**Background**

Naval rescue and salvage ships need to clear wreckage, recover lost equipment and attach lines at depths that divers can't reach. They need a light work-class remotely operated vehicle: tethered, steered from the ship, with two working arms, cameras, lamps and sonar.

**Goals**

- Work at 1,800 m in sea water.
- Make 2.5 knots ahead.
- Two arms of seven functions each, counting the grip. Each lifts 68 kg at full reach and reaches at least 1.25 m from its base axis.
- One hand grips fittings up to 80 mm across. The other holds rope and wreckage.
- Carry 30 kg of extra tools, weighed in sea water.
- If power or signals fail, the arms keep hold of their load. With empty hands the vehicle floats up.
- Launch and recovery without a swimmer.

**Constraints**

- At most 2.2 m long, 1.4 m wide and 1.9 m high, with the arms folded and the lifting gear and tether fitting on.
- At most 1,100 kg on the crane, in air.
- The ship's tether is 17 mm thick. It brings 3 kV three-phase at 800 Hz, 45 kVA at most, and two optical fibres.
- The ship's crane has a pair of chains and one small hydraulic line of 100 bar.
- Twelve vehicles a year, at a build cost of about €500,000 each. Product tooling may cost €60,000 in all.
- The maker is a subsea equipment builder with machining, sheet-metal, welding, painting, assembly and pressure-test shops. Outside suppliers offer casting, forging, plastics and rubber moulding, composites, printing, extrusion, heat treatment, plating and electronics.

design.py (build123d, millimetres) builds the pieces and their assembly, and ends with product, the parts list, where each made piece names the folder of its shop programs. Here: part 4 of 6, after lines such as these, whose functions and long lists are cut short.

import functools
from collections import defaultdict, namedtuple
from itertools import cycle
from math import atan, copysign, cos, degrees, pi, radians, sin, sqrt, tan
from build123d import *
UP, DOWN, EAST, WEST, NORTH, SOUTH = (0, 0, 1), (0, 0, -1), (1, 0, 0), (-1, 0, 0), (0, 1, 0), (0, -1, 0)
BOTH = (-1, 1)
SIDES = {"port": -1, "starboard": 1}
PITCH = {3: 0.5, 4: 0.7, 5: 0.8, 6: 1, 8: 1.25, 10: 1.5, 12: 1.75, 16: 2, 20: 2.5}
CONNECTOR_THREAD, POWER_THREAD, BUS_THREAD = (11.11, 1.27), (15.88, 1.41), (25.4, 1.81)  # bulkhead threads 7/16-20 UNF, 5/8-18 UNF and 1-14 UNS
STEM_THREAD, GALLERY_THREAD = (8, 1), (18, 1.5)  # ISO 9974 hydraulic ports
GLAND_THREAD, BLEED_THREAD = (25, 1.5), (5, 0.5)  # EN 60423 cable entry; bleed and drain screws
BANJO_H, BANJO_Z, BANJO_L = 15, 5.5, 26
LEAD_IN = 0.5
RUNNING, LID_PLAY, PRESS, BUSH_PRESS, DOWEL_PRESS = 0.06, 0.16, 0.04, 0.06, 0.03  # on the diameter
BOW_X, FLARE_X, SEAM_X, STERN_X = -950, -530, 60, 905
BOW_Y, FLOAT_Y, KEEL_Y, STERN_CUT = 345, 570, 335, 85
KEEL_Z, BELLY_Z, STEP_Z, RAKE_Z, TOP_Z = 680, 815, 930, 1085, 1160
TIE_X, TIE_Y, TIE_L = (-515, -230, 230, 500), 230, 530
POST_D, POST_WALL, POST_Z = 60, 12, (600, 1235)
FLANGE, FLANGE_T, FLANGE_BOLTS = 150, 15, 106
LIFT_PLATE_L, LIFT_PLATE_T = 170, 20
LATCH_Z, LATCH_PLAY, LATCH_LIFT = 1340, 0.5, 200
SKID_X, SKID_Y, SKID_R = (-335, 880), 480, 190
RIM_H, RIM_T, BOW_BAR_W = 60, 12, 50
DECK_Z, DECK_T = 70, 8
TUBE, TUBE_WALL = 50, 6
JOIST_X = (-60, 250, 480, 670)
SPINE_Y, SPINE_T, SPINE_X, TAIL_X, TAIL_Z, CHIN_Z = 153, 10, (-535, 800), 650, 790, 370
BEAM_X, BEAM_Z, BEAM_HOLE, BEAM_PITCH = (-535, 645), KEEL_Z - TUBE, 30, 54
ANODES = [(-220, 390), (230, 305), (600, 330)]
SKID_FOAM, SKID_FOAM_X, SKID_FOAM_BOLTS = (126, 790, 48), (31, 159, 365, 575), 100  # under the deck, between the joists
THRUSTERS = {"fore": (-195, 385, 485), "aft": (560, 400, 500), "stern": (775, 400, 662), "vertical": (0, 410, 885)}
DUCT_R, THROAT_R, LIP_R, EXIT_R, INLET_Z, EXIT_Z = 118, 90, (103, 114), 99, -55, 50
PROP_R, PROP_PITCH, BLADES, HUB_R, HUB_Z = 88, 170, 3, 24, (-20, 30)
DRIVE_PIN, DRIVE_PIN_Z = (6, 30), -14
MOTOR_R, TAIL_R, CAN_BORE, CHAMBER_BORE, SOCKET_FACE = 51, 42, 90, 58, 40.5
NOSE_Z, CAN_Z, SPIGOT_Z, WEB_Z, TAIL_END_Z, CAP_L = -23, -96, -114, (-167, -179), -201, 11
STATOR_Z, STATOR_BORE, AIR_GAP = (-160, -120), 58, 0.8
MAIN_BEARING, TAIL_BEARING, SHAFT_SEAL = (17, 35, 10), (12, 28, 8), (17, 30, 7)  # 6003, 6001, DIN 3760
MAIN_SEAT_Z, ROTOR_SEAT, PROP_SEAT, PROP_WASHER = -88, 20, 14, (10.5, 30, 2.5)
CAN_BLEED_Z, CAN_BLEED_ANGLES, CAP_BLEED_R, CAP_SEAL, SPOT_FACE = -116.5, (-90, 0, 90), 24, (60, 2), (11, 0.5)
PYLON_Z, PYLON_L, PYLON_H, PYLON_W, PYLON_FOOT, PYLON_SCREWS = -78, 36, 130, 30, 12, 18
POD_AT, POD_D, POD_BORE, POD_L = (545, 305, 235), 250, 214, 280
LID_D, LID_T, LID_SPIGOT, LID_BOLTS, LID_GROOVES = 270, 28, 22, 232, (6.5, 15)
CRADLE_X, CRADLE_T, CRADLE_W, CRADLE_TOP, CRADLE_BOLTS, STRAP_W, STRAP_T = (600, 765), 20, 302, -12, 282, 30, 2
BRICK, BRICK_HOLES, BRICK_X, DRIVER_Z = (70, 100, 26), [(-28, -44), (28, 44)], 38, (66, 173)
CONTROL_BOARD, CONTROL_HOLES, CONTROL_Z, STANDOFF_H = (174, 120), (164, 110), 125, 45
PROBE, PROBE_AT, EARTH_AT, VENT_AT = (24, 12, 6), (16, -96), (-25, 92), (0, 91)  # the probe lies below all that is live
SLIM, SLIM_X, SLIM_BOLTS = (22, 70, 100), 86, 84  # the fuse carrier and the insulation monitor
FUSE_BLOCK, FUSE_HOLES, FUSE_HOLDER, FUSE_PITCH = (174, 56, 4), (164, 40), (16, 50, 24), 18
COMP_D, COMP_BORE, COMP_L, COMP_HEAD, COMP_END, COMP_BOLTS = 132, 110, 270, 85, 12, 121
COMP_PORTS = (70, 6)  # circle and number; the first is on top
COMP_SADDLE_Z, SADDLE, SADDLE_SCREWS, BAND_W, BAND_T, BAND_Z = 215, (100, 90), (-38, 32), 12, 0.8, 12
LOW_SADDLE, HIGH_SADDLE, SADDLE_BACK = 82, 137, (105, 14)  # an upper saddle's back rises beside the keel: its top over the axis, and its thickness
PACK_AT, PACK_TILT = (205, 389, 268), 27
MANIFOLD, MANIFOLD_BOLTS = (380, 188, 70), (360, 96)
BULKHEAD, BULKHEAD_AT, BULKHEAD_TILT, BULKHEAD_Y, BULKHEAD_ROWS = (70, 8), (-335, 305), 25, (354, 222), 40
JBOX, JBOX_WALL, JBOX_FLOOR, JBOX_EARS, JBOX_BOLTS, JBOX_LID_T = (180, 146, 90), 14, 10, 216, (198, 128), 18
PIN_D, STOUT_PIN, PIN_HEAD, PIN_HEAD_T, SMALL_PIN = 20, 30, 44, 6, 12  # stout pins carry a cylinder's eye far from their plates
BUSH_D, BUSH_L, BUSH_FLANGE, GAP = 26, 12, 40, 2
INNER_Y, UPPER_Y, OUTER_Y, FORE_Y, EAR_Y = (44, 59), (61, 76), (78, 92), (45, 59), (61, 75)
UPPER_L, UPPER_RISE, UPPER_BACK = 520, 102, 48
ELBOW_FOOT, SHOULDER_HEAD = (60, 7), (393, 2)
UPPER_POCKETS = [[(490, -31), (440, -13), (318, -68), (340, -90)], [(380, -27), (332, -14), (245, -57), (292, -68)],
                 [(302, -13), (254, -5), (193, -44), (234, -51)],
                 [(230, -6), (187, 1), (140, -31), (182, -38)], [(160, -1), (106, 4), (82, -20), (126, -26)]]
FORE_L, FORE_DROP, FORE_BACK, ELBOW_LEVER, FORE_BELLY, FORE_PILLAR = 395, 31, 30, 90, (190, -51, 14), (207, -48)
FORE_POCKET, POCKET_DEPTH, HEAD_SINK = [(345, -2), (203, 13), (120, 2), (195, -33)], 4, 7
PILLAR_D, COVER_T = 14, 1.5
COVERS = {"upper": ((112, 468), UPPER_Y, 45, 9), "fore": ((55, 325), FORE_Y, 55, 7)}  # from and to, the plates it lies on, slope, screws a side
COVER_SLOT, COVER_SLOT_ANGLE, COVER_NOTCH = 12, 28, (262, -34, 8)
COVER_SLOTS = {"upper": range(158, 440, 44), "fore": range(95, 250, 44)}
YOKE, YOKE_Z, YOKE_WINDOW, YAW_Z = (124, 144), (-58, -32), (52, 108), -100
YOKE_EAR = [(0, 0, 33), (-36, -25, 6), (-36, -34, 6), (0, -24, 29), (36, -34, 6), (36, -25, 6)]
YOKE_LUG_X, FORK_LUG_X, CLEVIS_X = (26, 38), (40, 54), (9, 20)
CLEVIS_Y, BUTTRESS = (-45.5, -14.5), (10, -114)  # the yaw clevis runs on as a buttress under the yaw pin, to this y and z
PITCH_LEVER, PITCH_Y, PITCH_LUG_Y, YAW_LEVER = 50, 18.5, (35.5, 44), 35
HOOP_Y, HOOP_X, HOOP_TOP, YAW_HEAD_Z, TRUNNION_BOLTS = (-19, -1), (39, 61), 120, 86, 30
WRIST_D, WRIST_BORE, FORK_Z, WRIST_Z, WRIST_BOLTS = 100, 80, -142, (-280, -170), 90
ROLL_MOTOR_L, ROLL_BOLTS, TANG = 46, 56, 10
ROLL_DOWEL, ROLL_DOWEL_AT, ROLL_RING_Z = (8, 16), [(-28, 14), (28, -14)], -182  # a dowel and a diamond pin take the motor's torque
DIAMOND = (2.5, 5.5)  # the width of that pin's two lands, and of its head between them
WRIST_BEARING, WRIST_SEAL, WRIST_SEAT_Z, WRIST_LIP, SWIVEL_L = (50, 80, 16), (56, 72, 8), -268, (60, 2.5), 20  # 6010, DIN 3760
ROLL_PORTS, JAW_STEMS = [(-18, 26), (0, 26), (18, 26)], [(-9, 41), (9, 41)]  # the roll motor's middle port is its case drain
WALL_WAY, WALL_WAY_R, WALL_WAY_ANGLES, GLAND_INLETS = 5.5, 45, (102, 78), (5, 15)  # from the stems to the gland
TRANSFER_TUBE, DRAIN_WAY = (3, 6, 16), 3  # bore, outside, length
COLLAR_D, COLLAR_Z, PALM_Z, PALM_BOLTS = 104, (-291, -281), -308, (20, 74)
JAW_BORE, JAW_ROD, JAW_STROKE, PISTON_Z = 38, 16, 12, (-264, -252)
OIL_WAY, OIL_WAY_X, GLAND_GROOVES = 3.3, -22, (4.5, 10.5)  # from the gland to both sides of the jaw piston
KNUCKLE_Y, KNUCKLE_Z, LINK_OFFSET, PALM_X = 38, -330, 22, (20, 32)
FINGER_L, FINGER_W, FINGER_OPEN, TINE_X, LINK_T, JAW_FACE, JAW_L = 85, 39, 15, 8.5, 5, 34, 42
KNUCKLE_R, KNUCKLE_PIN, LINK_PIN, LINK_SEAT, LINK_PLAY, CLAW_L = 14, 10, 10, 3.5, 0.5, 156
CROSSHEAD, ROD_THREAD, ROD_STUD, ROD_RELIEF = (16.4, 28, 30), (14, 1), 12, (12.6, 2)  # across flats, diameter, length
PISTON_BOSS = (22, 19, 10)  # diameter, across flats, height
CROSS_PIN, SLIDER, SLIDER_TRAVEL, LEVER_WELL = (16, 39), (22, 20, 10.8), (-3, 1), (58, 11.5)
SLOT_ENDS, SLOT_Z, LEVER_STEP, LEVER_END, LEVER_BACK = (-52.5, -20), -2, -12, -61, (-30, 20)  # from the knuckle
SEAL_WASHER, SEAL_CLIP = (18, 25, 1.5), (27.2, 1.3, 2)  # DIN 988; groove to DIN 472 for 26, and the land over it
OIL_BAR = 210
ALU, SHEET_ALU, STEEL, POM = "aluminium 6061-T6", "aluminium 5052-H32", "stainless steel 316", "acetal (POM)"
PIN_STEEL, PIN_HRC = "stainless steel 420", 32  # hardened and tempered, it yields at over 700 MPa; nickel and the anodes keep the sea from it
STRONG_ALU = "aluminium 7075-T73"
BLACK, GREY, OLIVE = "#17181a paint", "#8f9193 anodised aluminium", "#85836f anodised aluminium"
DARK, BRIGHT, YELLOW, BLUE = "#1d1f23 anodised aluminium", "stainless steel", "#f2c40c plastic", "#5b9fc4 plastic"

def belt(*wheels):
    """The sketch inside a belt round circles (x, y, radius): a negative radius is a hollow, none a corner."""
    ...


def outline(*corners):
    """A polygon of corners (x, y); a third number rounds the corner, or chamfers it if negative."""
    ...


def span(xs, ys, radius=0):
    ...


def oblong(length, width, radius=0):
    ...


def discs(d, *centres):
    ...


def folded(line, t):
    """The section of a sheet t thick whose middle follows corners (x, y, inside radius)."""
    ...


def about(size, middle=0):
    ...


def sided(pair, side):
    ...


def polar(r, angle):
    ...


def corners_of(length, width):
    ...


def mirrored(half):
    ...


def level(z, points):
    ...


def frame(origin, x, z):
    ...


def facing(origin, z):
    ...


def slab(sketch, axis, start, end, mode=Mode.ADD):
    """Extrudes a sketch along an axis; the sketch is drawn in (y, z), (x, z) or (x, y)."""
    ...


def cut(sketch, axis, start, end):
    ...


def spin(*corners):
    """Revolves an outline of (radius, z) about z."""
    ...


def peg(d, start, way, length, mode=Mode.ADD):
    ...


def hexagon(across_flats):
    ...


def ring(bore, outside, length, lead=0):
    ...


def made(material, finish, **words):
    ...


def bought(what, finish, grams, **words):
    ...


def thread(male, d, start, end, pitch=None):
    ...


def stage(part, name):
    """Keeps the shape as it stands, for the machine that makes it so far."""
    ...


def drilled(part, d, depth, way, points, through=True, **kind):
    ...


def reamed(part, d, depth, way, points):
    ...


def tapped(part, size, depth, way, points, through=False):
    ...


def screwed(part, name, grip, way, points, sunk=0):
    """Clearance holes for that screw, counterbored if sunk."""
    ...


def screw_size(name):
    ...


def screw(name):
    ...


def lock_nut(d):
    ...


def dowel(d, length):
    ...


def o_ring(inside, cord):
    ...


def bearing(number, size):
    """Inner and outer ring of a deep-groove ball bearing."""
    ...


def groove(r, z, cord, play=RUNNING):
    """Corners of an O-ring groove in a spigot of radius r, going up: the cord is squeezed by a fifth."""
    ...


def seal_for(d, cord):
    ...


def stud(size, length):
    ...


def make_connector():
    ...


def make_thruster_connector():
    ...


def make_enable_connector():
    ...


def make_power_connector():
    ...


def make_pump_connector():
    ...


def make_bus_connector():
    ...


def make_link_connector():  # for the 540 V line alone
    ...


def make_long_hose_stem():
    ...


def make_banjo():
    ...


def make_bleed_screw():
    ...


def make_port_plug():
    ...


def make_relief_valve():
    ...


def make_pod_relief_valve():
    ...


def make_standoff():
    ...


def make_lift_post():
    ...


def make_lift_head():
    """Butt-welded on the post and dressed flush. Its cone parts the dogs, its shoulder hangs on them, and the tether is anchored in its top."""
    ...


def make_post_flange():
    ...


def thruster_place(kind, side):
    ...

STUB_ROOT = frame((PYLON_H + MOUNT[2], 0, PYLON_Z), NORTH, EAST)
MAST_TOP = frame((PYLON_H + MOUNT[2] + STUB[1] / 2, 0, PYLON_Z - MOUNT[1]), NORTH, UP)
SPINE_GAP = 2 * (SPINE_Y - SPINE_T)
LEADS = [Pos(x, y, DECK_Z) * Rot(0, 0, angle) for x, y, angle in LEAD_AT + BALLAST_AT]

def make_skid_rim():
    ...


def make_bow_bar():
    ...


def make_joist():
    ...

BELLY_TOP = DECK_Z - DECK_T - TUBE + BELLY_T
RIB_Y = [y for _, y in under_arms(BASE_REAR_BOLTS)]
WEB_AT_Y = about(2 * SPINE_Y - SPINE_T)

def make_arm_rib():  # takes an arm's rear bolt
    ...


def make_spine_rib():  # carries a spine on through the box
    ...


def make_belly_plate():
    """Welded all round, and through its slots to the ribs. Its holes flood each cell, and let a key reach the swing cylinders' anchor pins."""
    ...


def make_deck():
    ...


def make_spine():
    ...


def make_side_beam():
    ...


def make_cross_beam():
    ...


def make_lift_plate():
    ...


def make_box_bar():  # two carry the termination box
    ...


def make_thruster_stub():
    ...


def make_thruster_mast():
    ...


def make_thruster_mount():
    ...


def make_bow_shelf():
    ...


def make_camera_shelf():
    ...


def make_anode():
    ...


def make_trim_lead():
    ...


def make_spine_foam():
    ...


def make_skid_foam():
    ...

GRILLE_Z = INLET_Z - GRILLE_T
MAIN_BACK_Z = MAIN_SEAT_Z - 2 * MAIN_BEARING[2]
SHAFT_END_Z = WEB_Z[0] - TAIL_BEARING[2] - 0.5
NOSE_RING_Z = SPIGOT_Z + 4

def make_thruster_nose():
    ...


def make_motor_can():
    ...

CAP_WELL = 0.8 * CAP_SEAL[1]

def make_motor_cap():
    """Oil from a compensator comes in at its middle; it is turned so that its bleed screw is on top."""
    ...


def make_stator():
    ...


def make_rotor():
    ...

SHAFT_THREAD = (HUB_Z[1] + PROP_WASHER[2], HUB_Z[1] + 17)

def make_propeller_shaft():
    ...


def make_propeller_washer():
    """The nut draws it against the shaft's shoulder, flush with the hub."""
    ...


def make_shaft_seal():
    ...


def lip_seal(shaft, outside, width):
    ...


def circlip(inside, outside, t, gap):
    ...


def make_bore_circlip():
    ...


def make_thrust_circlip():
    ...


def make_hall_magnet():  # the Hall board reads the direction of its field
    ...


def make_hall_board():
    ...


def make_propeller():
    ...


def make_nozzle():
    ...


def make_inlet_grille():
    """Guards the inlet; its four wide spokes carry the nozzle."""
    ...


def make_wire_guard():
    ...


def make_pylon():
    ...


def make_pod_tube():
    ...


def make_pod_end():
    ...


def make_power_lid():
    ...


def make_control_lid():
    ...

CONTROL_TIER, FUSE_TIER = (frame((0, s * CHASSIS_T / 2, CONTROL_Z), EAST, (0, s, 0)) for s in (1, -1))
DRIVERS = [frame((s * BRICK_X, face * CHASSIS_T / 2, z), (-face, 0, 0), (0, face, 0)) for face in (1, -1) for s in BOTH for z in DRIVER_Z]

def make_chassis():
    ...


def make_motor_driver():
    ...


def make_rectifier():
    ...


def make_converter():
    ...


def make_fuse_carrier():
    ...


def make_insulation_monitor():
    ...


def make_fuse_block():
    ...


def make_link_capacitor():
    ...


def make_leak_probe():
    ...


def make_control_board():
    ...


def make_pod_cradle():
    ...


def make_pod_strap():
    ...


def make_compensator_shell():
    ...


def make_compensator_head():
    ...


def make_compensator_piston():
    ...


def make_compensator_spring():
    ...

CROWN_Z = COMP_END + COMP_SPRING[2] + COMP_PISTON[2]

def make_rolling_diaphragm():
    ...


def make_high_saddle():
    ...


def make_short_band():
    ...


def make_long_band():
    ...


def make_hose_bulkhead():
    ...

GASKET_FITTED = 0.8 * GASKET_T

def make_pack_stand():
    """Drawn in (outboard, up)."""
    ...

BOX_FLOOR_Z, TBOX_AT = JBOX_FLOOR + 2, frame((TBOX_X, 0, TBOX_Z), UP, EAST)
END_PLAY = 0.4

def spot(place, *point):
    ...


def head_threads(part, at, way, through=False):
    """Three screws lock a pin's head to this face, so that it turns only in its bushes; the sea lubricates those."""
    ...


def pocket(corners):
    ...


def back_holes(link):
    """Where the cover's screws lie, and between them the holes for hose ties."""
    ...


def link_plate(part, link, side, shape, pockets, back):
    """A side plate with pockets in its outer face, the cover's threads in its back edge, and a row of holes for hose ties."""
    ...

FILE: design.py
def upper_plate(side):
    thick, (start, end) = UPPER_Y[1] - UPPER_Y[0], COVERS["upper"][0]
    shape = belt((0, 0, 36), (345, -100, 12), (UPPER_L, 0, 32), (end + 2, UPPER_BACK - 12, 12), (start - 2, UPPER_BACK - 12, 12))
    pockets = [(pocket(corners), POCKET_DEPTH) for corners in UPPER_POCKETS]
    with BuildPart() as part:
        link_plate(part, "upper", side, shape, pockets, UPPER_BACK)
        reamed(part, BUSH_D, thick, (0, -side, 0), [(0, side * UPPER_Y[1], 0)])
        for d, head_side, pins in ((STOUT_PIN, 1, (ELBOW_FOOT, SHOULDER_HEAD)), (PIN_D, -1, [(UPPER_L, 0)])):
            for x, z in pins:
                reamed(part, d, thick, (0, -side, 0), [(x, side * UPPER_Y[1], z)])
                if side == head_side:
                    head_threads(part, (x, side * UPPER_Y[1], z), (0, side, 0))
    return part.part


def fore_plate(side):
    thick, face, way = FORE_Y[1] - FORE_Y[0], side * FORE_Y[1], (0, -side, 0)
    shape = belt((0, 0, FORE_BACK), (108, -66, -24), FORE_BELLY, (FORE_L, 0, FORE_BACK))
    pockets = [(pocket(FORE_POCKET), POCKET_DEPTH), (discs(PIN_HEAD + 1, (ELBOW_LEVER, 0)), HEAD_SINK)]
    with BuildPart() as part:
        link_plate(part, "fore", side, shape, pockets, FORE_BACK)
        reamed(part, BUSH_D, thick, way, [(x, face, 0) for x in (0, FORE_L)])
        reamed(part, STOUT_PIN, thick, way, [(ELBOW_LEVER, face, 0)])
        if side > 0:
            head_threads(part, (ELBOW_LEVER, face - HEAD_SINK, 0), NORTH, through=True)
        screwed(part, "ISO10642 M6x25", thick, way, [(FORE_PILLAR[0], face, FORE_PILLAR[1])])
    return part.part


@made(ALU, GREY)
def make_left_upper_plate():
    return upper_plate(1)


@made(ALU, GREY)
def make_right_upper_plate():
    return upper_plate(-1)


@made(ALU, GREY)
def make_left_forearm_plate():
    return fore_plate(1)


@made(ALU, GREY)
def make_right_forearm_plate():
    return fore_plate(-1)


@made(ALU, GREY)
def make_forearm_pillar():
    with BuildPart() as part:
        spin((0, -FORE_Y[0]), (PILLAR_D / 2, -FORE_Y[0], -LEAD_IN), (PILLAR_D / 2, FORE_Y[0], -LEAD_IN), (0, FORE_Y[0]))
        for s in BOTH:
            tapped(part, 6, 14, (0, 0, -s), [(0, 0, s * FORE_Y[0])])
    return part.part


def cover_arch(link):
    """The middle line of a hose cover's section, and the radius and the height of the centre of its arch."""
    _, (inner, outer), slope, _ = COVERS[link]
    foot = inner - 2
    apex = COVER_T / 2 + foot * tan(radians(slope))
    radius = round((foot / cos(radians(slope)) - 5) / tan(radians(slope)))
    line = [(-outer, COVER_T / 2), (-foot, COVER_T / 2, 2), (0, apex, radius), (foot, COVER_T / 2, 2), (outer, COVER_T / 2)]
    return line, radius, apex - (radius + COVER_T / 2) / cos(radians(slope))


def hose_cover(link):
    (start, end), plates, _, _ = COVERS[link]
    line, radius, centre = cover_arch(link)

    def sector(first, last):
        return outline((0, centre), *[(2 * radius * sin(radians(a)), centre + 2 * radius * cos(radians(a))) for a in (first, last)])

    with BuildPart() as part:
        slab(folded(line, COVER_T), "x", start, end)
        for x in COVER_SLOTS[link]:
            cut(sector(-COVER_SLOT_ANGLE, COVER_SLOT_ANGLE), "x", *about(COVER_SLOT - 0.02, x))
            for s in BOTH:
                peg(COVER_SLOT, (x, 0, centre), (0, *polar(1, 90 + s * COVER_SLOT_ANGLE)), 2 * radius, Mode.SUBTRACT)
        if link == "fore":
            cut(sector(*COVER_NOTCH[1:]), "x", COVER_NOTCH[0], end)
        screwed(part, "ISO7380 M4x10", COVER_T, DOWN, [(x, s * sum(plates) / 2, COVER_T) for x in back_holes(link)[0] for s in BOTH])
    return part.part


@made(SHEET_ALU, GREY)
def make_upper_cover():
    return hose_cover("upper")


@made(SHEET_ALU, GREY)
def make_forearm_cover():
    return hose_cover("fore")


# ---------------------------------------------------------------- arm: wrist, from the pitch axis with the hand toward -z

def lug(at, z, r, root_z):
    return belt((at, z, r), (at - r, root_z), (at + r, root_z))


HOOP_FEET = [(s * sum(HOOP_X) / 2, sum(HOOP_Y) / 2) for s in BOTH]
JAW_PORTS = [polar(WALL_WAY_R, angle) for angle in WALL_WAY_ANGLES]
TUBE_WELL, SWIVEL_Z, WRIST_SEAL_Z = TRANSFER_TUBE[2] / 2 + 0.2, WRIST_SEAT_Z + WRIST_BEARING[2], WRIST_Z[0] + WRIST_LIP[1]
WRIST_SCREWS = [polar(WRIST_BOLTS / 2, angle) for angle in (52, 128, 232, 308)]


@made(ALU, GREY)
def make_wrist_yoke():
    low, high = YOKE_Z
    with BuildPart() as part:
        slab(oblong(*YOKE, -16), "z", low, high)
        cut(oblong(*YOKE_WINDOW, 11), "z", low, high)
        for s in BOTH:
            slab(belt(*YOKE_EAR), "y", *sided(EAR_Y, s))
            slab(lug(0, YAW_Z, 26, low), "x", *sided(YOKE_LUG_X, s))
        slab(span((-YOKE[0] / 2, -YOKE_WINDOW[0] / 2 - 1), PITCH_LUG_Y), "z", high, SMALL_PIN)
        reamed(part, PIN_D, 2 * EAR_Y[1], SOUTH, [(0, EAR_Y[1], 0)])
        reamed(part, SMALL_PIN - DOWEL_PRESS, PITCH_LUG_Y[1] - PITCH_LUG_Y[0], SOUTH, [(-PITCH_LEVER, PITCH_LUG_Y[1], 0)])
        reamed(part, BUSH_D, 2 * YOKE_LUG_X[1], WEST, [(YOKE_LUG_X[1], 0, YAW_Z)])
        for s in BOTH:
            tapped(part, 4, EAR_Y[1] - EAR_Y[0], (0, -s, 0), [(x, s * EAR_Y[1], 0) for x in about(TRUNNION_BOLTS)], through=True)
        screwed(part, "ISO4762 M10x35", high - low, UP, level(low, HOOP_FEET), sunk=10)
    return part.part


@made(ALU, GREY)
def make_yaw_hoop():
    inner, outer = HOOP_X
    with BuildPart() as part:
        slab(outline((-outer, YOKE_Z[1]), (-outer, HOOP_TOP - 8, 10), (0, HOOP_TOP + 2, 200), (outer, HOOP_TOP - 8, 10), (outer, YOKE_Z[1]),
                     (inner, YOKE_Z[1]), (inner, YAW_HEAD_Z + 18, 7), (-inner, YAW_HEAD_Z + 18, 7), (-inner, YOKE_Z[1])), "y", *HOOP_Y)
        reamed(part, SMALL_PIN - DOWEL_PRESS, HOOP_Y[1] - HOOP_Y[0], SOUTH, [(-PITCH_LEVER, HOOP_Y[1], 0)])
        reamed(part, SMALL_PIN - DOWEL_PRESS, 2 * outer, WEST, [(outer, sum(HOOP_Y) / 2, YAW_HEAD_Z)])
        tapped(part, 10, 20, UP, level(YOKE_Z[1], HOOP_FEET))
    return part.part


def tube_wells(part, way, ports):
    drilled(part, TRANSFER_TUBE[1], TUBE_WELL, way, level(WRIST_Z[1], ports), False, flat=True)


@bought("plug-in oil transfer tube 6 x 16 with an O-ring and a back-up ring at each end, stainless, 350 bar", BRIGHT, 2.5)
def make_transfer_tube():
    """Seals in the bores on both sides of the wrist's joint, whose faces then need not."""
    inside, outside, length = TRANSFER_TUBE
    return ring(inside, outside - RUNNING, length, LEAD_IN)


@made(ALU, GREY)
def make_wrist_fork():
    thick = FORK_Z - WRIST_Z[1]
    with BuildPart() as part:
        slab(discs(WRIST_D), "z", WRIST_Z[1], FORK_Z - 12)
        slab(belt(*[w for s in BOTH for w in ((s * FORK_LUG_X[1], -s * 22), (s * FORK_LUG_X[1], s * 22), (0, 0, WRIST_D / 2))]), "z", FORK_Z - 12, FORK_Z)
        for s in BOTH:
            slab(lug(0, YAW_Z, 22, FORK_Z), "x", *sided(FORK_LUG_X, s))
            slab(span(sided(CLEVIS_X, s), CLEVIS_Y), "z", FORK_Z, YAW_Z + 11)
            slab(span(sided(CLEVIS_X, s), (CLEVIS_Y[1], BUTTRESS[0])), "z", FORK_Z, BUTTRESS[1])
        reamed(part, PIN_D, 2 * FORK_LUG_X[1], WEST, [(FORK_LUG_X[1], 0, YAW_Z)])
        head_threads(part, (FORK_LUG_X[1], 0, YAW_Z), EAST)
        reamed(part, SMALL_PIN - DOWEL_PRESS, 2 * CLEVIS_X[1], WEST, [(CLEVIS_X[1], -YAW_LEVER, YAW_Z)])
        screwed(part, "ISO4762 M8x40", thick, DOWN, [(x, 0, FORK_Z) for x in about(ROLL_BOLTS)])
        screwed(part, "ISO4762 M5x40", thick, DOWN, level(FORK_Z, WRIST_SCREWS))
        tapped(part, STEM_THREAD, 10, DOWN, level(FORK_Z, ROLL_PORTS + JAW_STEMS))
        tube_wells(part, UP, ROLL_PORTS + JAW_PORTS)
        reamed(part, ROLL_DOWEL[0] + DOWEL_PRESS, thick, UP, level(WRIST_Z[1], ROLL_DOWEL_AT))
        jaw_ways = [polar(WALL_WAY_R - 1.2, angle) for angle in WALL_WAY_ANGLES]
        drilled(part, TRANSFER_TUBE[0], thick - 11, UP, level(WRIST_Z[1], ROLL_PORTS + jaw_ways), through=False)
    return part.part


@made(ALU, OLIVE)
def make_wrist_barrel():
    """Full of oil: the roll motor's case drain joins it to the reservoir, which keeps it a little over the sea's pressure."""
    low, high = WRIST_Z
    with BuildPart() as part:
        spin((WRIST_LIP[0] / 2, low, -LEAD_IN), (WRIST_D / 2, low, -1), (WRIST_D / 2, high, -LEAD_IN), (WRIST_BORE / 2, high, -1),
             (WRIST_BORE / 2, WRIST_SEAT_Z), (WRIST_SEAL[1] / 2, WRIST_SEAT_Z, -LEAD_IN), (WRIST_SEAL[1] / 2, WRIST_SEAL_Z), (WRIST_LIP[0] / 2, WRIST_SEAL_Z))
        tapped(part, 5, 14, DOWN, level(high, WRIST_SCREWS))
        tube_wells(part, DOWN, JAW_PORTS)
        for port, z in zip(JAW_PORTS, GLAND_INLETS):
            out = Vector(port).normalized()
            slant = (out + Vector(UP)).normalized()
            drilled(part, WALL_WAY, high - TUBE_WELL - SWIVEL_Z - z - 3, DOWN, [(*port, high - TUBE_WELL)], through=False)
            drilled(part, 3, 9, slant, [out * (WRIST_BORE / 2) + (0, 0, SWIVEL_Z + z) - slant * 2], through=False)
    return part.part


ROLL_MOTOR = f"stainless cartridge gerotor hydraulic motor with case drain, 70 cm3, {OIL_BAR} bar, 205 N m"
ROLL_FACE_Z = WRIST_Z[1] - ROLL_MOTOR_L
SPINDLE_TOP_Z = ROLL_FACE_Z + 10


@bought(ROLL_MOTOR, "steel", 950)
def make_roll_motor():
    r, top = (WRIST_BORE - RUNNING) / 2, WRIST_Z[1]
    with BuildPart() as part:
        spin((0, top), (r, top), *groove(WRIST_BORE / 2, ROLL_RING_Z, 2.5)[::-1], (r, ROLL_FACE_Z, -LEAD_IN), (r - 5, ROLL_FACE_Z), (r - 5, SPINDLE_TOP_Z + 1),
             (15.05, SPINDLE_TOP_Z + 1), (15.05, top - 28), (22, top - 28), (22, top - 8), (0, top - 8))
        tapped(part, 8, 14, DOWN, [(x, 0, top) for x in about(ROLL_BOLTS)])
        tube_wells(part, DOWN, ROLL_PORTS)
        drilled(part, DRAIN_WAY, ROLL_MOTOR_L, DOWN, [(*ROLL_PORTS[1], top)])
        drilled(part, ROLL_DOWEL[0] - DOWEL_PRESS, ROLL_DOWEL[1] / 2, DOWN, level(top, ROLL_DOWEL_AT), through=False)
    return part.part


@bought(ROLL_MOTOR, "steel", 300)
def make_roll_rotor():
    top = WRIST_Z[1]
    with BuildPart() as part:
        spin((0, top - 8.05), (21.95, top - 8.05), (21.95, top - 27.95), (15, top - 27.95), (15, SPINDLE_TOP_Z + 0.5), (0, SPINDLE_TOP_Z + 0.5))
        slab(oblong(WRIST_BEARING[0] - 2, TANG - RUNNING), "z", SPINDLE_TOP_Z - 5.5, SPINDLE_TOP_Z + 0.5)
    return part.part


@bought("diamond locating pin, shank 8 m6 x 8, head 8 e7 x 8, stainless 17-4 PH H1150", BRIGHT, 5.2)
def make_diamond_pin():
    """Its lands, toward y, take torque; along x it leaves room for the scatter in its distance from the round dowel."""
    (d, length), (land, waist) = ROLL_DOWEL, DIAMOND
    r = (d - DOWEL_PRESS) / 2
    with BuildPart() as part:
        spin((0, 0), (d / 2, 0, -LEAD_IN), (d / 2, length / 2), (r, length / 2), (r, length, -LEAD_IN), (0, length))
        for s in BOTH:
            cut(outline((s * waist / 2, 0), *mirrored([(s * land / 2, r), (s * d, r)])), "z", length / 2, length)
    return part.part


@bought("two-way rotary oil gland 50 x 80 x 19.8 with PTFE seals inside, O-rings outside and a drain way through it", "bronze", 420)
def make_oil_gland():
    inside, outside, land = WRIST_BEARING[0] / 2 + 0.1, (WRIST_BORE - RUNNING) / 2, WRIST_SEAL[1] / 2
    grooves = [(inside + out, z + up) for z in GLAND_GROOVES[::-1] for out, up in ((0, 1.5), (2, 1.5), (2, -1.5), (0, -1.5))]
    inlets = [(outside - deep, z + up) for z in GLAND_INLETS for deep, up in ((0, -2), (2, -2), (2, 2), (0, 2))]
    top = SWIVEL_L - END_PLAY / 2
    with BuildPart() as part:
        spin((inside, 0.5), (land, 0.5), (land, 0), (outside, 0, -LEAD_IN), *inlets, (outside, top), (land, top), (land, top - 0.5),
             (inside, top - 0.5), *grooves)
        drilled(part, DRAIN_WAY, top, UP, [(0, (inside + outside) / 2, 0)])
    return part.part


@bought("expander sealing plug 3.3 x 5", BRIGHT, 0.3, material=STEEL)
def make_oil_way_plug():
    with BuildPart() as part:
        peg(OIL_WAY + PRESS / 2, (0, 0, 0), UP, 5)  # as expanded; the palm backs it
    return part.part


@bought("rotary pressure shaft seal 56 x 72 x 8, FKM, 5 bar", "black rubber", 24, material="rubber FKM")
def make_wrist_seal():
    return lip_seal(*WRIST_SEAL)


@bought("circlip DIN 471 50 x 2", "steel", 10, material="spring steel", flexible=True)
def make_shaft_circlip():
    return circlip(47, 57, 2, 6)


@made(STEEL, BRIGHT)
def make_wrist_spindle():
    """Turns in the barrel, and is itself the cylinder of the jaw piston."""
    seat, lip, roof = (WRIST_BEARING[0] + 0.01) / 2, WRIST_SEAL[0] / 2, PISTON_Z[1] + JAW_STROKE
    with BuildPart() as part:
        spin((0, SPINDLE_TOP_Z), (seat, SPINDLE_TOP_Z, -1), (seat, ROLL_FACE_Z + 2.15), (23.5, ROLL_FACE_Z + 2.15), (23.5, ROLL_FACE_Z), (seat, ROLL_FACE_Z),
             (seat, WRIST_SEAT_Z), (lip, WRIST_SEAT_Z, -1),
             (lip, COLLAR_Z[1]), (COLLAR_D / 2, COLLAR_Z[1], -2), (COLLAR_D / 2, COLLAR_Z[0], -1), (JAW_BORE / 2, COLLAR_Z[0], -1), (JAW_BORE / 2, roof),
             (PISTON_BOSS[0] / 2 + 1, roof), (PISTON_BOSS[0] / 2 + 1, roof + PISTON_BOSS[2] + 1), (0, roof + PISTON_BOSS[2] + 1))
        stage(part, "turned")
        cut(oblong(WRIST_BORE, TANG), "z", SPINDLE_TOP_Z - 6, SPINDLE_TOP_Z)
        tapped(part, 6, COLLAR_Z[1] - COLLAR_Z[0], UP, level(COLLAR_Z[0], corners_of(*PALM_BOLTS)), through=True)
        rod_side, crown_side = (SWIVEL_Z + z for z in GLAND_GROOVES)
        drilled(part, 2, 7, WEST, [(seat, 0, crown_side)])
        drilled(part, 2, 3, EAST, [(-seat, 0, rod_side)], through=False)
        drilled(part, OIL_WAY, rod_side + 1 - COLLAR_Z[0], UP, [(OIL_WAY_X, 0, COLLAR_Z[0])], through=False)
        drilled(part, 2, 6, Vector(-1, 0, 1).normalized(), [(1 - JAW_BORE / 2, 0, GLAND_Z - 1)], through=False)
    return part.part


@made(PIN_STEEL, BRIGHT)
def make_jaw_piston():
    """Screws on the crosshead's rod; its thread is blind, so that no oil passes there."""
    r, (boss, flats, height) = (JAW_BORE - RUNNING) / 2, PISTON_BOSS
    low, high = PISTON_Z
    with BuildPart() as part:
        spin((0, low), (r, low, -LEAD_IN), *groove(JAW_BORE / 2, (low + high) / 2, 2.5), (r, high, -1.5), (boss / 2, high), (boss / 2, high + height, -LEAD_IN),
             (0, high + height))
        stage(part, "turned")
        for s in BOTH:
            cut(span(sided((flats / 2, boss), s), about(2 * boss)), "z", high, high + height)
        tapped(part, ROD_THREAD, ROD_STUD + 1.5, UP, [(0, 0, low)])
    return part.part


CROSS_PIN_Z = KNUCKLE_Z + SLOT_Z
ROD_L = PISTON_Z[0] - CROSS_PIN_Z


@made(PIN_STEEL, BRIGHT, threads=[thread(True, ROD_THREAD[0], (0, 0, ROD_L + ROD_RELIEF[1]), (0, 0, ROD_L + ROD_STUD), ROD_THREAD[1])])
def make_crosshead():
    """In one with the piston's rod; the cross pin is the origin."""
    (flats, d, length), rod, crest, root = CROSSHEAD, (JAW_ROD - RUNNING) / 2, ROD_THREAD[0] / 2, ROD_RELIEF[0] / 2
    relief, end = ROD_L + ROD_RELIEF[1], ROD_L + ROD_STUD
    with BuildPart() as part:
        spin((0, -length / 2), (d / 2, -length / 2, -1), (d / 2, length / 2, -1), (rod + 2, length / 2), (rod, length / 2 + 4), (rod, ROD_L, -0.3),
             (root, ROD_L, 0.5), (root, relief, 0.5), (crest, relief), (crest, end, -0.8), (0, end))
        stage(part, "turned")
        for s in BOTH:
            cut(span(sided((flats / 2, d), s), about(2 * d)), "z", -length, length)
        reamed(part, CROSS_PIN[0] - DOWEL_PRESS, flats, WEST, [(flats / 2, 0, 0)])
    return part.part


GLAND_Z, ROD_SEAL = PISTON_Z[0] - JAW_STROKE, (JAW_ROD, 26, 6)
SEAL_CLIP_Z = GLAND_Z - SEAL_CLIP[2] - SEAL_CLIP[1]
ROD_SEAL_Z = SEAL_CLIP_Z - SEAL_WASHER[2]


@bought("hydraulic rod seal 16 x 26 x 6", "black rubber", 3, material="rubber NBR")
def make_rod_seal():
    rod, housing, width = ROD_SEAL
    return lip_seal(rod, housing + 0.8, width)


@bought("support washer DIN 988 18 x 25 x 1.5", "steel", 2.8, material="spring steel")
def make_seal_washer():
    return ring(*SEAL_WASHER)


@bought("circlip DIN 472 26 x 1.2", "steel", 1.6, material="spring steel", flexible=True)
def make_seal_circlip():
    return circlip(21.6, SEAL_CLIP[0], 1.2, 6)


def link_seats(part, ys, z):
    """A link's screw has its shoulder in a close bore, which takes the link's load off the thread."""
    for s in BOTH:
        drilled(part, LINK_PIN, LINK_SEAT, (-s, 0, 0), [(s * PALM_X[1], y, z) for y in ys], False, flat=True)
        tapped(part, 8, PALM_X[1] - PALM_X[0] - LINK_SEAT, (-s, 0, 0), [(s * (PALM_X[1] - LINK_SEAT), y, z) for y in ys], through=True)


@made(ALU, GREY)
def make_palm():
    r, low, seal, blank = (JAW_BORE - RUNNING) / 2, KNUCKLE_Z - KNUCKLE_R, ROD_SEAL[1] / 2, 62
    with BuildPart() as part:
        spin((JAW_ROD / 2, low), (blank, low), (blank, PALM_Z - 14), (WRIST_D / 2, PALM_Z - 2), (WRIST_D / 2, COLLAR_Z[0]), (r, COLLAR_Z[0]),
             *groove(JAW_BORE / 2, GLAND_Z - 9, 2.5), (r, GLAND_Z, -LEAD_IN),
             (seal, GLAND_Z, -LEAD_IN), (seal, GLAND_Z - SEAL_CLIP[2]), (SEAL_CLIP[0] / 2, GLAND_Z - SEAL_CLIP[2]), (SEAL_CLIP[0] / 2, SEAL_CLIP_Z),
             (seal, SEAL_CLIP_Z), (seal, ROD_SEAL_Z - ROD_SEAL[2]), (JAW_ROD / 2, ROD_SEAL_Z - ROD_SEAL[2]))
        stage(part, "turned")
        for xs in (about(2 * PALM_X[0]), (PALM_X[1], blank), (-blank, -PALM_X[1])):
            cut(span(xs, about(2 * blank)), "z", low, PALM_Z)
        cut(oblong(2 * PALM_X[0], LEVER_WELL[0], 6.5), "z", PALM_Z, PALM_Z + LEVER_WELL[1])
        edge = KNUCKLE_Y + KNUCKLE_R
        slab(outline((-edge, GLAND_Z), (-edge, low, KNUCKLE_R), (edge, low, KNUCKLE_R), (edge, GLAND_Z)), "x", -blank, blank, Mode.INTERSECT)
        screwed(part, "ISO4762 M6x20", COLLAR_Z[0] - PALM_Z, UP, level(PALM_Z, corners_of(*PALM_BOLTS)), sunk=6.5)
        reamed(part, KNUCKLE_PIN - DOWEL_PRESS, 2 * PALM_X[1], WEST, [(PALM_X[1], s * KNUCKLE_Y, KNUCKLE_Z) for s in BOTH])
        drilled(part, CROSS_PIN[0] + 0.5, 2 * PALM_X[1], WEST, [(PALM_X[1], 0, CROSS_PIN_Z)])  # lets the cross pin in
        link_seats(part, about(2 * (KNUCKLE_Y - LINK_OFFSET)), KNUCKLE_Z)
    return part.part


LEVER = [(-43, LEVER_BACK[1] - 12, 12), (LEVER_END + 11, 7, 11), (-45, LEVER_BACK[0] + 12, 12)]  # a closed frame round the slot


@made("phosphor bronze", "bronze")
def make_jaw_slider():  # a full grip presses it with 60 MPa on the pin and 63 on its flat
    length, width, thick = SLIDER
    with BuildPart() as part:
        slab(oblong(length, width - 0.1, 3.5), "z", 0, thick)
        reamed(part, CROSS_PIN[0] + 0.05, thick, DOWN, [(0, 0, thick)])
    return part.part


def knuckle(part):
    """Thins a finger's lever so that it passes the piston rod, and slots it for the slider; the knuckle is the origin."""
    root, corner = SLIDER[1] / 2, 4.2
    cut(span((-2 * KNUCKLE_Y, LEVER_STEP), about(80)), "x", -FINGER_W / 2, TINE_X)
    cut(belt((SLOT_ENDS[1] - root, SLOT_Z, root), *[(SLOT_ENDS[0] + corner, z, corner) for z in about(2 * (root - corner), SLOT_Z)]), "x", TINE_X, FINGER_W / 2)
    reamed(part, KNUCKLE_PIN + 0.05, FINGER_W, WEST, [(FINGER_W / 2, 0, 0)])


FINGER_TIP = polar(FINGER_L, FINGER_OPEN - 90)


@made(STRONG_ALU, "#aeb8c0 anodised aluminium")
def make_finger():
    with BuildPart() as part:
        slab(belt(*LEVER, (-14, LEVER_BACK[0] - 9, -9), (*FINGER_TIP, 11), (0, 0, KNUCKLE_R)), "x", *about(FINGER_W))
        knuckle(part)
        reamed(part, KNUCKLE_PIN + 0.05, FINGER_W, WEST, [(FINGER_W / 2, *FINGER_TIP)])
    return part.part


@made(STEEL, BRIGHT)
def make_jaw():
    """Hangs on the finger's tip, which is the origin; its gripping face looks to -y."""
    with BuildPart() as part:
        slab(belt((-JAW_FACE, 11), (-JAW_FACE, -JAW_L), (6 - JAW_FACE, -JAW_L), (0, 0, 11)), "x", -PALM_X[1], PALM_X[1])
        cut(span(about(2 * PALM_X[0]), (6 - JAW_FACE, 12)), "z", -JAW_L, 12)
        reamed(part, KNUCKLE_PIN - DOWEL_PRESS, 2 * PALM_X[1], WEST, [(PALM_X[1], 0, 0)])
        link_seats(part, [-LINK_OFFSET], 0)
    return part.part


@made(STEEL, BRIGHT)
def make_jaw_link():
    with BuildPart() as part:
        slab(discs(18, (0, 0), (FINGER_L, 0)), "z", 0, LINK_T)
        slab(span((0, FINGER_L), about(11)), "z", 0, LINK_T)
        reamed(part, LINK_PIN + 0.05, LINK_T, DOWN, [(x, 0, LINK_T) for x in (0, FINGER_L)])
    return part.part


@bought("low-head shoulder screw 10 x 9, M8, A4", BRIGHT, 13, material=STEEL, threads=stud((8, PITCH[8]), 8))
def make_shoulder_screw():
    r, neck = (LINK_PIN - DOWEL_PRESS) / 2, LINK_SEAT + LINK_T + LINK_PLAY
    with BuildPart() as part:
        spin((0, -8), (4, -8, -LEAD_IN), (4, 0), (r, 0), (r, neck), (8, neck), (8, neck + 3, -LEAD_IN), (0, neck + 3))
        cut(hexagon(5), "z", neck, neck + 3)
    return part.part


TINE_GAP_R, TINE_GAP_PATH = 50, [(-60, -176), (0, -162), (38, -130), (55, -90)]  # as a side cutter leaves it


@made(STRONG_ALU, "#4a4c52 anodised aluminium")
def make_claw():
    """Two hooked tines, set so that they pass between those of the claw opposite."""
    with BuildPart() as part:
        slab(belt(*LEVER, (-16, LEVER_BACK[0] - 20, -20), (-40, -80, -58), (-44, -CLAW_L, 2), (-32, -78, 70), (0, 0, KNUCKLE_R)), "x", *about(FINGER_W))
        cut(span((-60, 60), (-2 * CLAW_L, -20)), "x", -FINGER_W / 2, 0.5 - TINE_X)
        for run in zip(TINE_GAP_PATH, TINE_GAP_PATH[1:]):
            cut(belt(*[(y, z, TINE_GAP_R) for y, z in run]), "x", -0.5, TINE_X)
        knuckle(part)
    return part.part


# ---------------------------------------------------------------- putting it together

PIECES, PLACES, COPIES, GROUPS, BODIES = {}, defaultdict(list), {}, {}, defaultdict(list, frame=[])
JOINS, JOINTS, STOPS, LOOPS, DRIVES, TOOLS, CABLES, ORDER = [], [], [], [], [], [], [], []
HERE, OVER = Location(), Rot(180, 0, 0)
Port, PORTS = namedtuple("Port", "seat length body"), defaultdict(list)  # where cables and hoses end


@functools.cache
def box_corners(piece):
    box = piece().bounding_box(optimal=False)
    return [Vector(x, y, z) for x in (box.min.X, box.max.X) for y in (box.min.Y, box.max.Y) for z in (box.min.Z, box.max.Z)]


def own_length(names, way):
    """How long the longest of these copies or groups is along a direction."""
    reaches = [[spot(at, *corner).dot(Vector(way)) for piece, at in map(COPIES.get, GROUPS.get(name, [name])) for corner in box_corners(piece)]
               for name in names]
    return round(max(max(reach) - min(reach) for reach in reaches))

class Bench:
    """Where a unit is put together: it has its own frame, and keeps the order of the steps."""

    def __init__(self, at=HERE, body="frame", steps=ORDER, name=None):
        self.at, self.body, self.steps, self.name = at, body, steps, name

    def point(self, point):
        return list(spot(self.at, *point))

    def way(self, way):
        return list(spot(self.at, *way) - self.at.position)

    def on(self, at=HERE, body=None):
        return Bench(self.at * at, body or self.body, self.steps)

    def aside(self, name, at=HERE, body=None):
        return Bench(self.at * at, body or self.body, [], name)

    def place(self, piece, at, body=None):
        piece()
        PIECES[piece.name] = piece
        PLACES[piece.name].append(self.at * at)
        copy = f"{piece.name}-{len(PLACES[piece.name])}"
        COPIES[copy] = piece, self.at * at
        BODIES[body or self.body].append(copy)
        return copy

    def step(self, copies, way=UP, path=None, travel=None, **words):
        if self.steps and not words:
            words = {"path": [self.way(move) for move in path]} if path else {"from": self.way(way), "travel": travel or own_length(copies, self.way(way)) + 20}
        self.steps.append({"put": copies, **words})

    def put(self, piece, at=HERE, way=UP, body=None, join=None, to=(), **words):
        """Puts one copy, or a list of them, coming from that way, and joins it to others."""
        copies = [self.place(piece, place, body) for place in (at if isinstance(at, list) else [at])]
        self.step(copies, way, **words)
        JOINS.extend([copy, other, join] for copy in copies for other in ([to] if isinstance(to, str) else to))
        return copies if isinstance(at, list) else copies[0]

    def unit(self, parts, way=UP):
        """Puts the parts (piece, place, body) of one bought unit."""
        copies = [self.place(*part) for part in parts]
        self.step(copies, way)
        return copies

    def fit(self, group, way=UP, **words):
        self.steps.append({"group": group.name, "steps": group.steps})
        GROUPS[f"@{group.name}"] = [copy for step in group.steps for name in step.get("put", []) for copy in GROUPS.get(name, [name])]
        self.step([f"@{group.name}"], way, **words)

    def fasten(self, *copies, only="", onward=()):
        """Drives the screws that the holes of these copies are meant for; onward is the rest of their way, if it isn't straight."""
        sets = defaultdict(list)
        for copy in copies:
            piece, at = COPIES[copy]
            for hole in piece.holes:
                if hole.screw and only in hole.screw:
                    seat = at * facing(hole.at, -hole.way)
                    sets[hole.screw, tuple(round(v, 6) for v in Plane(seat).z_dir)].append(seat)
        for (name, way), seats in sets.items():
            Bench(HERE, self.body, self.steps).put(screw(name), seats, way, path=onward and [Vector(way) * (screw_size(name)[2] + 5), *onward])

    def screw_in(self, name, copy, size, *fittings):
        """Screws fittings, in turn, into the ports of that thread, and keeps their seats under that name."""
        piece, at = COPIES[copy]
        seats, sets = [at * facing(hole.at, -hole.way) for hole in piece.holes if (hole.thread, hole.pitch) == size], defaultdict(list)
        for fitting, seat in zip(cycle(fittings), seats):
            sets[tuple(round(v, 6) for v in Plane(seat).z_dir), round(5 - fitting().bounding_box().min.Z)].append((fitting, seat))
            PORTS[name].append(Port(seat, fitting().bounding_box().max.Z, self.body))
        bench = Bench(HERE, self.body, self.steps)
        for (way, travel), places in sets.items():
            bench.step([bench.place(*place) for place in places], way, travel=travel)

    def close_bleeds(self, *copies):
        for copy in copies:
            self.screw_in("bleeds", copy, BLEED_THREAD, make_bleed_screw)

    def banjo(self, name, seat):
        """A banjo on a port; its hose leaves along the seat's x."""
        self.put(make_banjo, seat, Plane(seat).z_dir, travel=25)
        PORTS[name].append(Port(self.at * seat * facing((0, 0, BANJO_Z), EAST), BANJO_L, self.body))

    def bolt_on(self, piece, at=HERE, way=UP, **words):
        copies = self.put(piece, at, way, **words)
        self.fasten(*(copies if isinstance(at, list) else [copies]))
        return copies

    def joint(self, name, kind, on, at, axis, limits=None, **words):
        JOINTS.append({"name": name, "type": kind, "on": on, "moves": name, "at": self.point(at), "axis": self.way(axis),
                       **({"range": list(limits)} if limits else {}), **words})

    def loop(self, first, second, at, axis):
        LOOPS.append({"between": [first, second], "at": self.point(at), "axis": self.way(axis)})


def across(x, side=1, y=0, z=0):
    """Stands a plate across the vehicle: its x runs outboard, its y up."""
    return frame((x, y, z), (0, side, 0), (side, 0, 0))


def build_frame(rov):
    """TIG-welded in a jig, then painted."""
    deck = rov.put(make_deck, Pos(0, 0, DECK_Z - DECK_T))
    joists = rov.put(make_joist, [Pos(x, 0, DECK_Z - DECK_T - TUBE / 2) for x in JOIST_X], DOWN, join="weld", to=deck)
    bar = rov.put(make_bow_bar, Pos(SKID_X[0] + BOW_BAR_W / 2, 0, DECK_Z - RIM_H / 2), WEST, join="weld", to=deck)
    ribs = [copy for rib, ys in ((make_arm_rib, RIB_Y), (make_spine_rib, WEB_AT_Y))
            for copy in rov.put(rib, [Pos(0, y, 0) for y in ys], DOWN, join="weld", to=[deck, bar, joists[0]])]
    rim = rov.put(make_skid_rim, Pos(0, 0, DECK_Z - RIM_H / 2), join="weld", to=[deck, bar, *joists])
    rov.put(make_belly_plate, Pos(0, 0, BELLY_TOP), DOWN, join="weld", to=[bar, joists[0], rim, *ribs])
    spines = rov.put(make_spine, [frame((0, y, 0), EAST, SOUTH) for y in (SPINE_T - SPINE_Y, SPINE_Y)], join="weld", to=deck)
    rov.put(make_lift_plate, Pos(SEAM_X, 0, POST_Z[0] - LIFT_PLATE_T), join="weld", to=spines)
    rov.put(make_box_bar, [TBOX_AT * Pos(x, 0, 0) for x in about(JBOX_BOLTS[0])], WEST, join="weld", to=spines)
    rov.put(make_camera_shelf, SHELVES, join="weld", to=spines)
    crossing = rov.put(make_cross_beam, [Pos(x, 0, BEAM_Z + TUBE / 2) for x in TIE_X], join="weld", to=spines)
    rov.put(make_bow_shelf, Pos(0, 0, KEEL_Z), WEST, join="weld", to=crossing[0])
    bulkheads = []
    for side, spine in zip(BOTH, spines):
        out = (0, side, 0)
        rov.put(make_pod_cradle, [across(x - CRADLE_T / 2, 1, side * POD_AT[1], POD_AT[2]) for x in CRADLE_X], join="weld", to=deck)
        rov.put(make_pack_stand, [across(x, side) for x in about(MANIFOLD_BOLTS[0], PACK_AT[0])], join="weld", to=deck)
        bulkhead = rov.on(Pos(BULKHEAD_AT[0], 0, BULKHEAD_AT[1]) * Rot(0, 90 + BULKHEAD_TILT, 0))
        bulkheads.append(bulkhead.put(make_hose_bulkhead, Rot(0, 0, 90 - 90 * side), out, join="weld", to=spine))
        beam = rov.put(make_side_beam, Pos(0, side * (KEEL_Y - TUBE / 2), BEAM_Z + TUBE / 2), out, join="weld", to=crossing)
        for kind in THRUSTERS:
            seat, carrier = rov.on(thruster_place(kind, side)), beam
            if kind == "vertical":
                carrier = seat.put(make_thruster_mast, MAST_TOP, DOWN, join="weld", to=beam)
            elif kind != "fore":
                carrier = seat.put(make_thruster_stub, STUB_ROOT, WEST, join="weld", to=spine)
            seat.put(make_thruster_mount, frame((PYLON_H, 0, PYLON_Z), NORTH, WEST), WEST if kind != "fore" else UP, join="weld", to=carrier)
    rov.bolt_on(make_trim_lead, LEADS)
    rov.bolt_on(make_skid_foam, [Pos(x, 0, DECK_Z - DECK_T) for x in SKID_FOAM_X], DOWN)
    foam = rov.put(make_spine_foam, Pos(0, 0, BEAM_Z), path=[(0, 0, -55), (-500, 0, 0), (0, 0, 35), (-650, 0, 0)])
    rov.fasten(foam, onward=[(0, 0, -100), (-1000, 0, 0)])
    for side in BOTH:
        for x, z in ANODES:
            from_bow = [(0, 0, CHIN_Z - 70 - z), (BOW_X - x, 0, 0)]
            anode = rov.put(make_anode, facing((x, side * SPINE_GAP / 2, z), (0, -side, 0)), path=[(0, -side * 40, 0), *from_bow])
            rov.fasten(anode, onward=[(0, -side * 20, 0), *from_bow])

    post = rov.aside("lift post", Pos(SEAM_X, 0, POST_Z[0]))
    flange = post.put(make_post_flange)
    tube = post.put(make_lift_post, join="weld", to=flange)
    post.put(make_lift_head, Pos(0, 0, LATCH_Z - POST_Z[0]), join="weld", to=tube)
    rov.fit(post)
    rov.fasten(flange)
    rov.put(lock_nut(16), [Pos(SEAM_X + x, y, POST_Z[0] - LIFT_PLATE_T) * OVER for x, y in corners_of(FLANGE_BOLTS, FLANGE_BOLTS)], DOWN)
    return dict(zip(SIDES, bulkheads))


def build_thruster(rov, name, at, under_beam):
    def press_on(bench, number, size, z, way):
        inner, _ = bench.unit([(piece, Pos(0, 0, z), body) for piece, body in zip(bearing(number, size), (name, "frame"))], way)
        JOINS.append([inner, spindle, "press"])

    shaft = rov.aside(f"{name} shaft", at, name)
    spindle = shaft.put(make_propeller_shaft)
    for z in (MAIN_BACK_Z, MAIN_BACK_Z + MAIN_BEARING[2]):
        press_on(shaft, 6003, MAIN_BEARING, z, UP)
    shaft.put(make_thrust_circlip, Pos(0, 0, MAIN_SEAT_Z + 0.05), join="snap", to=spindle)

    case = rov.aside(f"{name} can", at)
    can = case.put(make_motor_can)
    stator = case.put(make_stator, join="glue", to=can)
    case.bolt_on(make_hall_board, Pos(0, 0, WEB_Z[1]) * OVER, DOWN)
    case.screw_in(name, can, CONNECTOR_THREAD, make_thruster_connector)
    case.put(o_ring(*CAP_SEAL), Pos(0, 0, TAIL_END_Z - CAP_WELL / 2), DOWN)
    quarters = {angle: spot(at, *polar(CAP_BLEED_R, angle)) for angle in range(0, 360, 90)}
    upright, inboard = max(quarters, key=lambda angle: quarters[angle].Z), min(quarters, key=lambda angle: abs(quarters[angle].Y))
    cap = case.bolt_on(make_motor_cap, Pos(0, 0, TAIL_END_Z) * Rot(0, 0, upright), DOWN)
    case.close_bleeds(can, cap)
    case.banjo(f"{name} oil", frame((0, 0, TAIL_END_Z - CAP_L), (*polar(1, inboard), 0), DOWN))

    unit = rov.aside(f"{name} unit", at)
    nose = unit.put(make_thruster_nose)
    unit.put(seal_for(CAN_BORE, 2.5), Pos(0, 0, NOSE_RING_Z), DOWN)
    unit.fit(shaft, DOWN)
    unit.put(make_bore_circlip, Pos(0, 0, MAIN_BACK_Z - 1.55), DOWN, join="snap", to=nose)
    rotor = unit.put(make_rotor, Pos(0, 0, STATOR_Z[0]), DOWN, name, join="glue", to=spindle)
    press_on(unit, 6001, TAIL_BEARING, WEB_Z[0] - TAIL_BEARING[2], DOWN)
    unit.put(make_hall_magnet, Pos(0, 0, SHAFT_END_Z - 3), DOWN, name, join="glue", to=spindle)
    unit.fit(case, DOWN)
    unit.fasten(can)
    unit.put(make_shaft_seal, Pos(0, 0, NOSE_Z - SHAFT_SEAL[2]), join="press", to=nose)
    grille = unit.put(make_inlet_grille, Pos(0, 0, GRILLE_Z))
    unit.fasten(grille, only="M5")
    unit.put(dowel(*DRIVE_PIN), facing((-DRIVE_PIN[1] / 2, 0, DRIVE_PIN_Z), EAST), EAST, name, join="press", to=spindle)
    unit.put(make_propeller, body=name)
    unit.put(make_propeller_washer, Pos(0, 0, HUB_Z[1]), body=name)
    unit.put(lock_nut(10), Pos(0, 0, SHAFT_THREAD[0]), body=name)
    unit.put(make_nozzle)
    unit.fasten(grille, only="TAPPING")
    unit.bolt_on(make_wire_guard, Pos(0, 0, EXIT_Z))
    pylon = unit.put(make_pylon, way=EAST)
    unit.fasten(pylon, only="M8")
    out = (0, copysign(500, at.position.Y), 0)
    rov.fit(unit, path=[Plane(at).x_dir * -15, out])
    rov.fasten(pylon, only="M10", onward=[Plane(at).z_dir * -95, out] if under_beam else ())
    unit.joint(name, "hinge", "frame", (0, 0, MAIN_SEAT_Z), UP)
    DRIVES.append({"joint": name, "by": [stator, rotor], "rated": 8, "peak": 16, "speed": 2600 * 6})  # about 540 N of thrust at the rated torque


def build_pod(rov, name, side):
    pod = rov.aside(f"{name} pod", pod_place(side))
    tube = pod.put(make_pod_tube)
    end, lid = pod.aside(f"{name} pod end", Pos(0, 0, POD_L) * OVER), pod.aside(f"{name} pod lid")
    plates = end.put(make_pod_end), lid.put(make_power_lid if side < 0 else make_control_lid)
    for bench in (end, lid):
        for z in LID_GROOVES:
            bench.put(seal_for(POD_BORE, 3.5), Pos(0, 0, z))
    lid.screw_in(f"{name} pod", plates[1], POWER_THREAD, make_power_connector, make_pump_connector)
    lid.screw_in(f"{name} pod", plates[1], CONNECTOR_THREAD, make_enable_connector, *[make_thruster_connector] * len(DRIVERS), make_connector)
    lid.screw_in(f"{name} bus", plates[1], BUS_THREAD, *[make_bus_connector] * (side < 0), make_link_connector)
    inside = lid.on(Pos(0, 0, LID_SPIGOT))
    inside.put(screw("ISO4762 M5x12"), Pos(*EARTH_AT))
    inside.put(make_leak_probe, Pos(*PROBE_AT), join="glue", to=plates[1])
    if side < 0:
        end.put(make_link_capacitor, Pos(0, 0, LID_SPIGOT))
        inside.bolt_on(make_rectifier, Pos(-BRICK_X, 0, 0))
        inside.bolt_on(make_converter, Pos(BRICK_X, 0, 0))
        inside.bolt_on(make_fuse_carrier, Pos(-SLIM_X, 0, 0))
        inside.bolt_on(make_insulation_monitor, Pos(SLIM_X, 0, 0))
    else:
        inside.bolt_on(make_chassis)
        inside.bolt_on(make_motor_driver, DRIVERS[:4], NORTH)
        inside.bolt_on(make_motor_driver, DRIVERS[4:], SOUTH)
        for tier, holes, piece in ((CONTROL_TIER, CONTROL_HOLES, make_control_board), (FUSE_TIER, FUSE_HOLES, make_fuse_block)):
            inside.on(tier).put(make_standoff, [Pos(*p) for p in corners_of(*holes)])
            inside.on(tier).bolt_on(piece, Pos(0, 0, STANDOFF_H))
    pod.fit(end)
    pod.fit(lid, DOWN)
    pod.fasten(*plates)
    pod.close_bleeds(plates[1])  # the starboard pod takes insulating oil at its vent, to cool the drivers, until it runs from this screw
    pod.screw_in(f"{name} vent", plates[1], GALLERY_THREAD, make_pod_relief_valve)
    rov.fit(pod, path=[(0, 0, 53), (600, 0, 0)])
    rov.bolt_on(make_pod_strap, [Pos(x, side * POD_AT[1], POD_AT[2]) for x in CRADLE_X], path=[(0, 0, 65), (400, 0, 0)], join="clamp", to=tube)


def pod_place(side):
    return frame((POD_AT[0], side * POD_AT[1], POD_AT[2]), NORTH, EAST)


def strap_on(rov, side, xs, z, face, piece, fit):
    """Screws saddles to an upright face, has a cylinder fitted into them, and bands it in."""
    height = HIGH_SADDLE if piece is make_high_saddle else LOW_SADDLE
    seats = [frame((x, side * (face + height), z), UP, (-side, 0, 0)) for x in xs]
    saddles = rov.bolt_on(piece, seats, (0, side, 0))
    held = fit(side * (face + height))
    for seat, under in zip(seats, saddles):
        rov.put(make_short_band if height == LOW_SADDLE else make_long_band, [seat * Pos(0, 0, s * BAND_Z) for s in BOTH], join="clamp", to=[held, under],
                in_place="threaded")
    return held


def build_compensator(rov, name, side, x, z, face, seat, hoses):
    def fit(y):
        unit = rov.aside(name, frame((x, y, z), UP, EAST))
        shell = unit.put(make_compensator_shell)
        unit.put(make_compensator_spring, Pos(0, 0, COMP_END))
        unit.put(make_compensator_piston, Pos(0, 0, CROWN_Z))
        unit.put(make_rolling_diaphragm, Pos(0, 0, COMP_L))
        head = unit.on(Pos(0, 0, COMP_L + GASKET_FITTED))
        outlets = [make_long_hose_stem] * hoses + [make_port_plug] * (COMP_PORTS[1] - 1 - hoses)  # from the top round by the inboard side
        head.screw_in(name, head.bolt_on(make_compensator_head), STEM_THREAD, make_relief_valve, *outlets[::side])
        PORTS[name] = PORTS[name][1:][::side][:hoses]
        rov.fit(unit, (0, side, 0))
        return shell

    strap_on(rov, side, [x + COMP_SADDLE_Z], z, face, seat, fit)
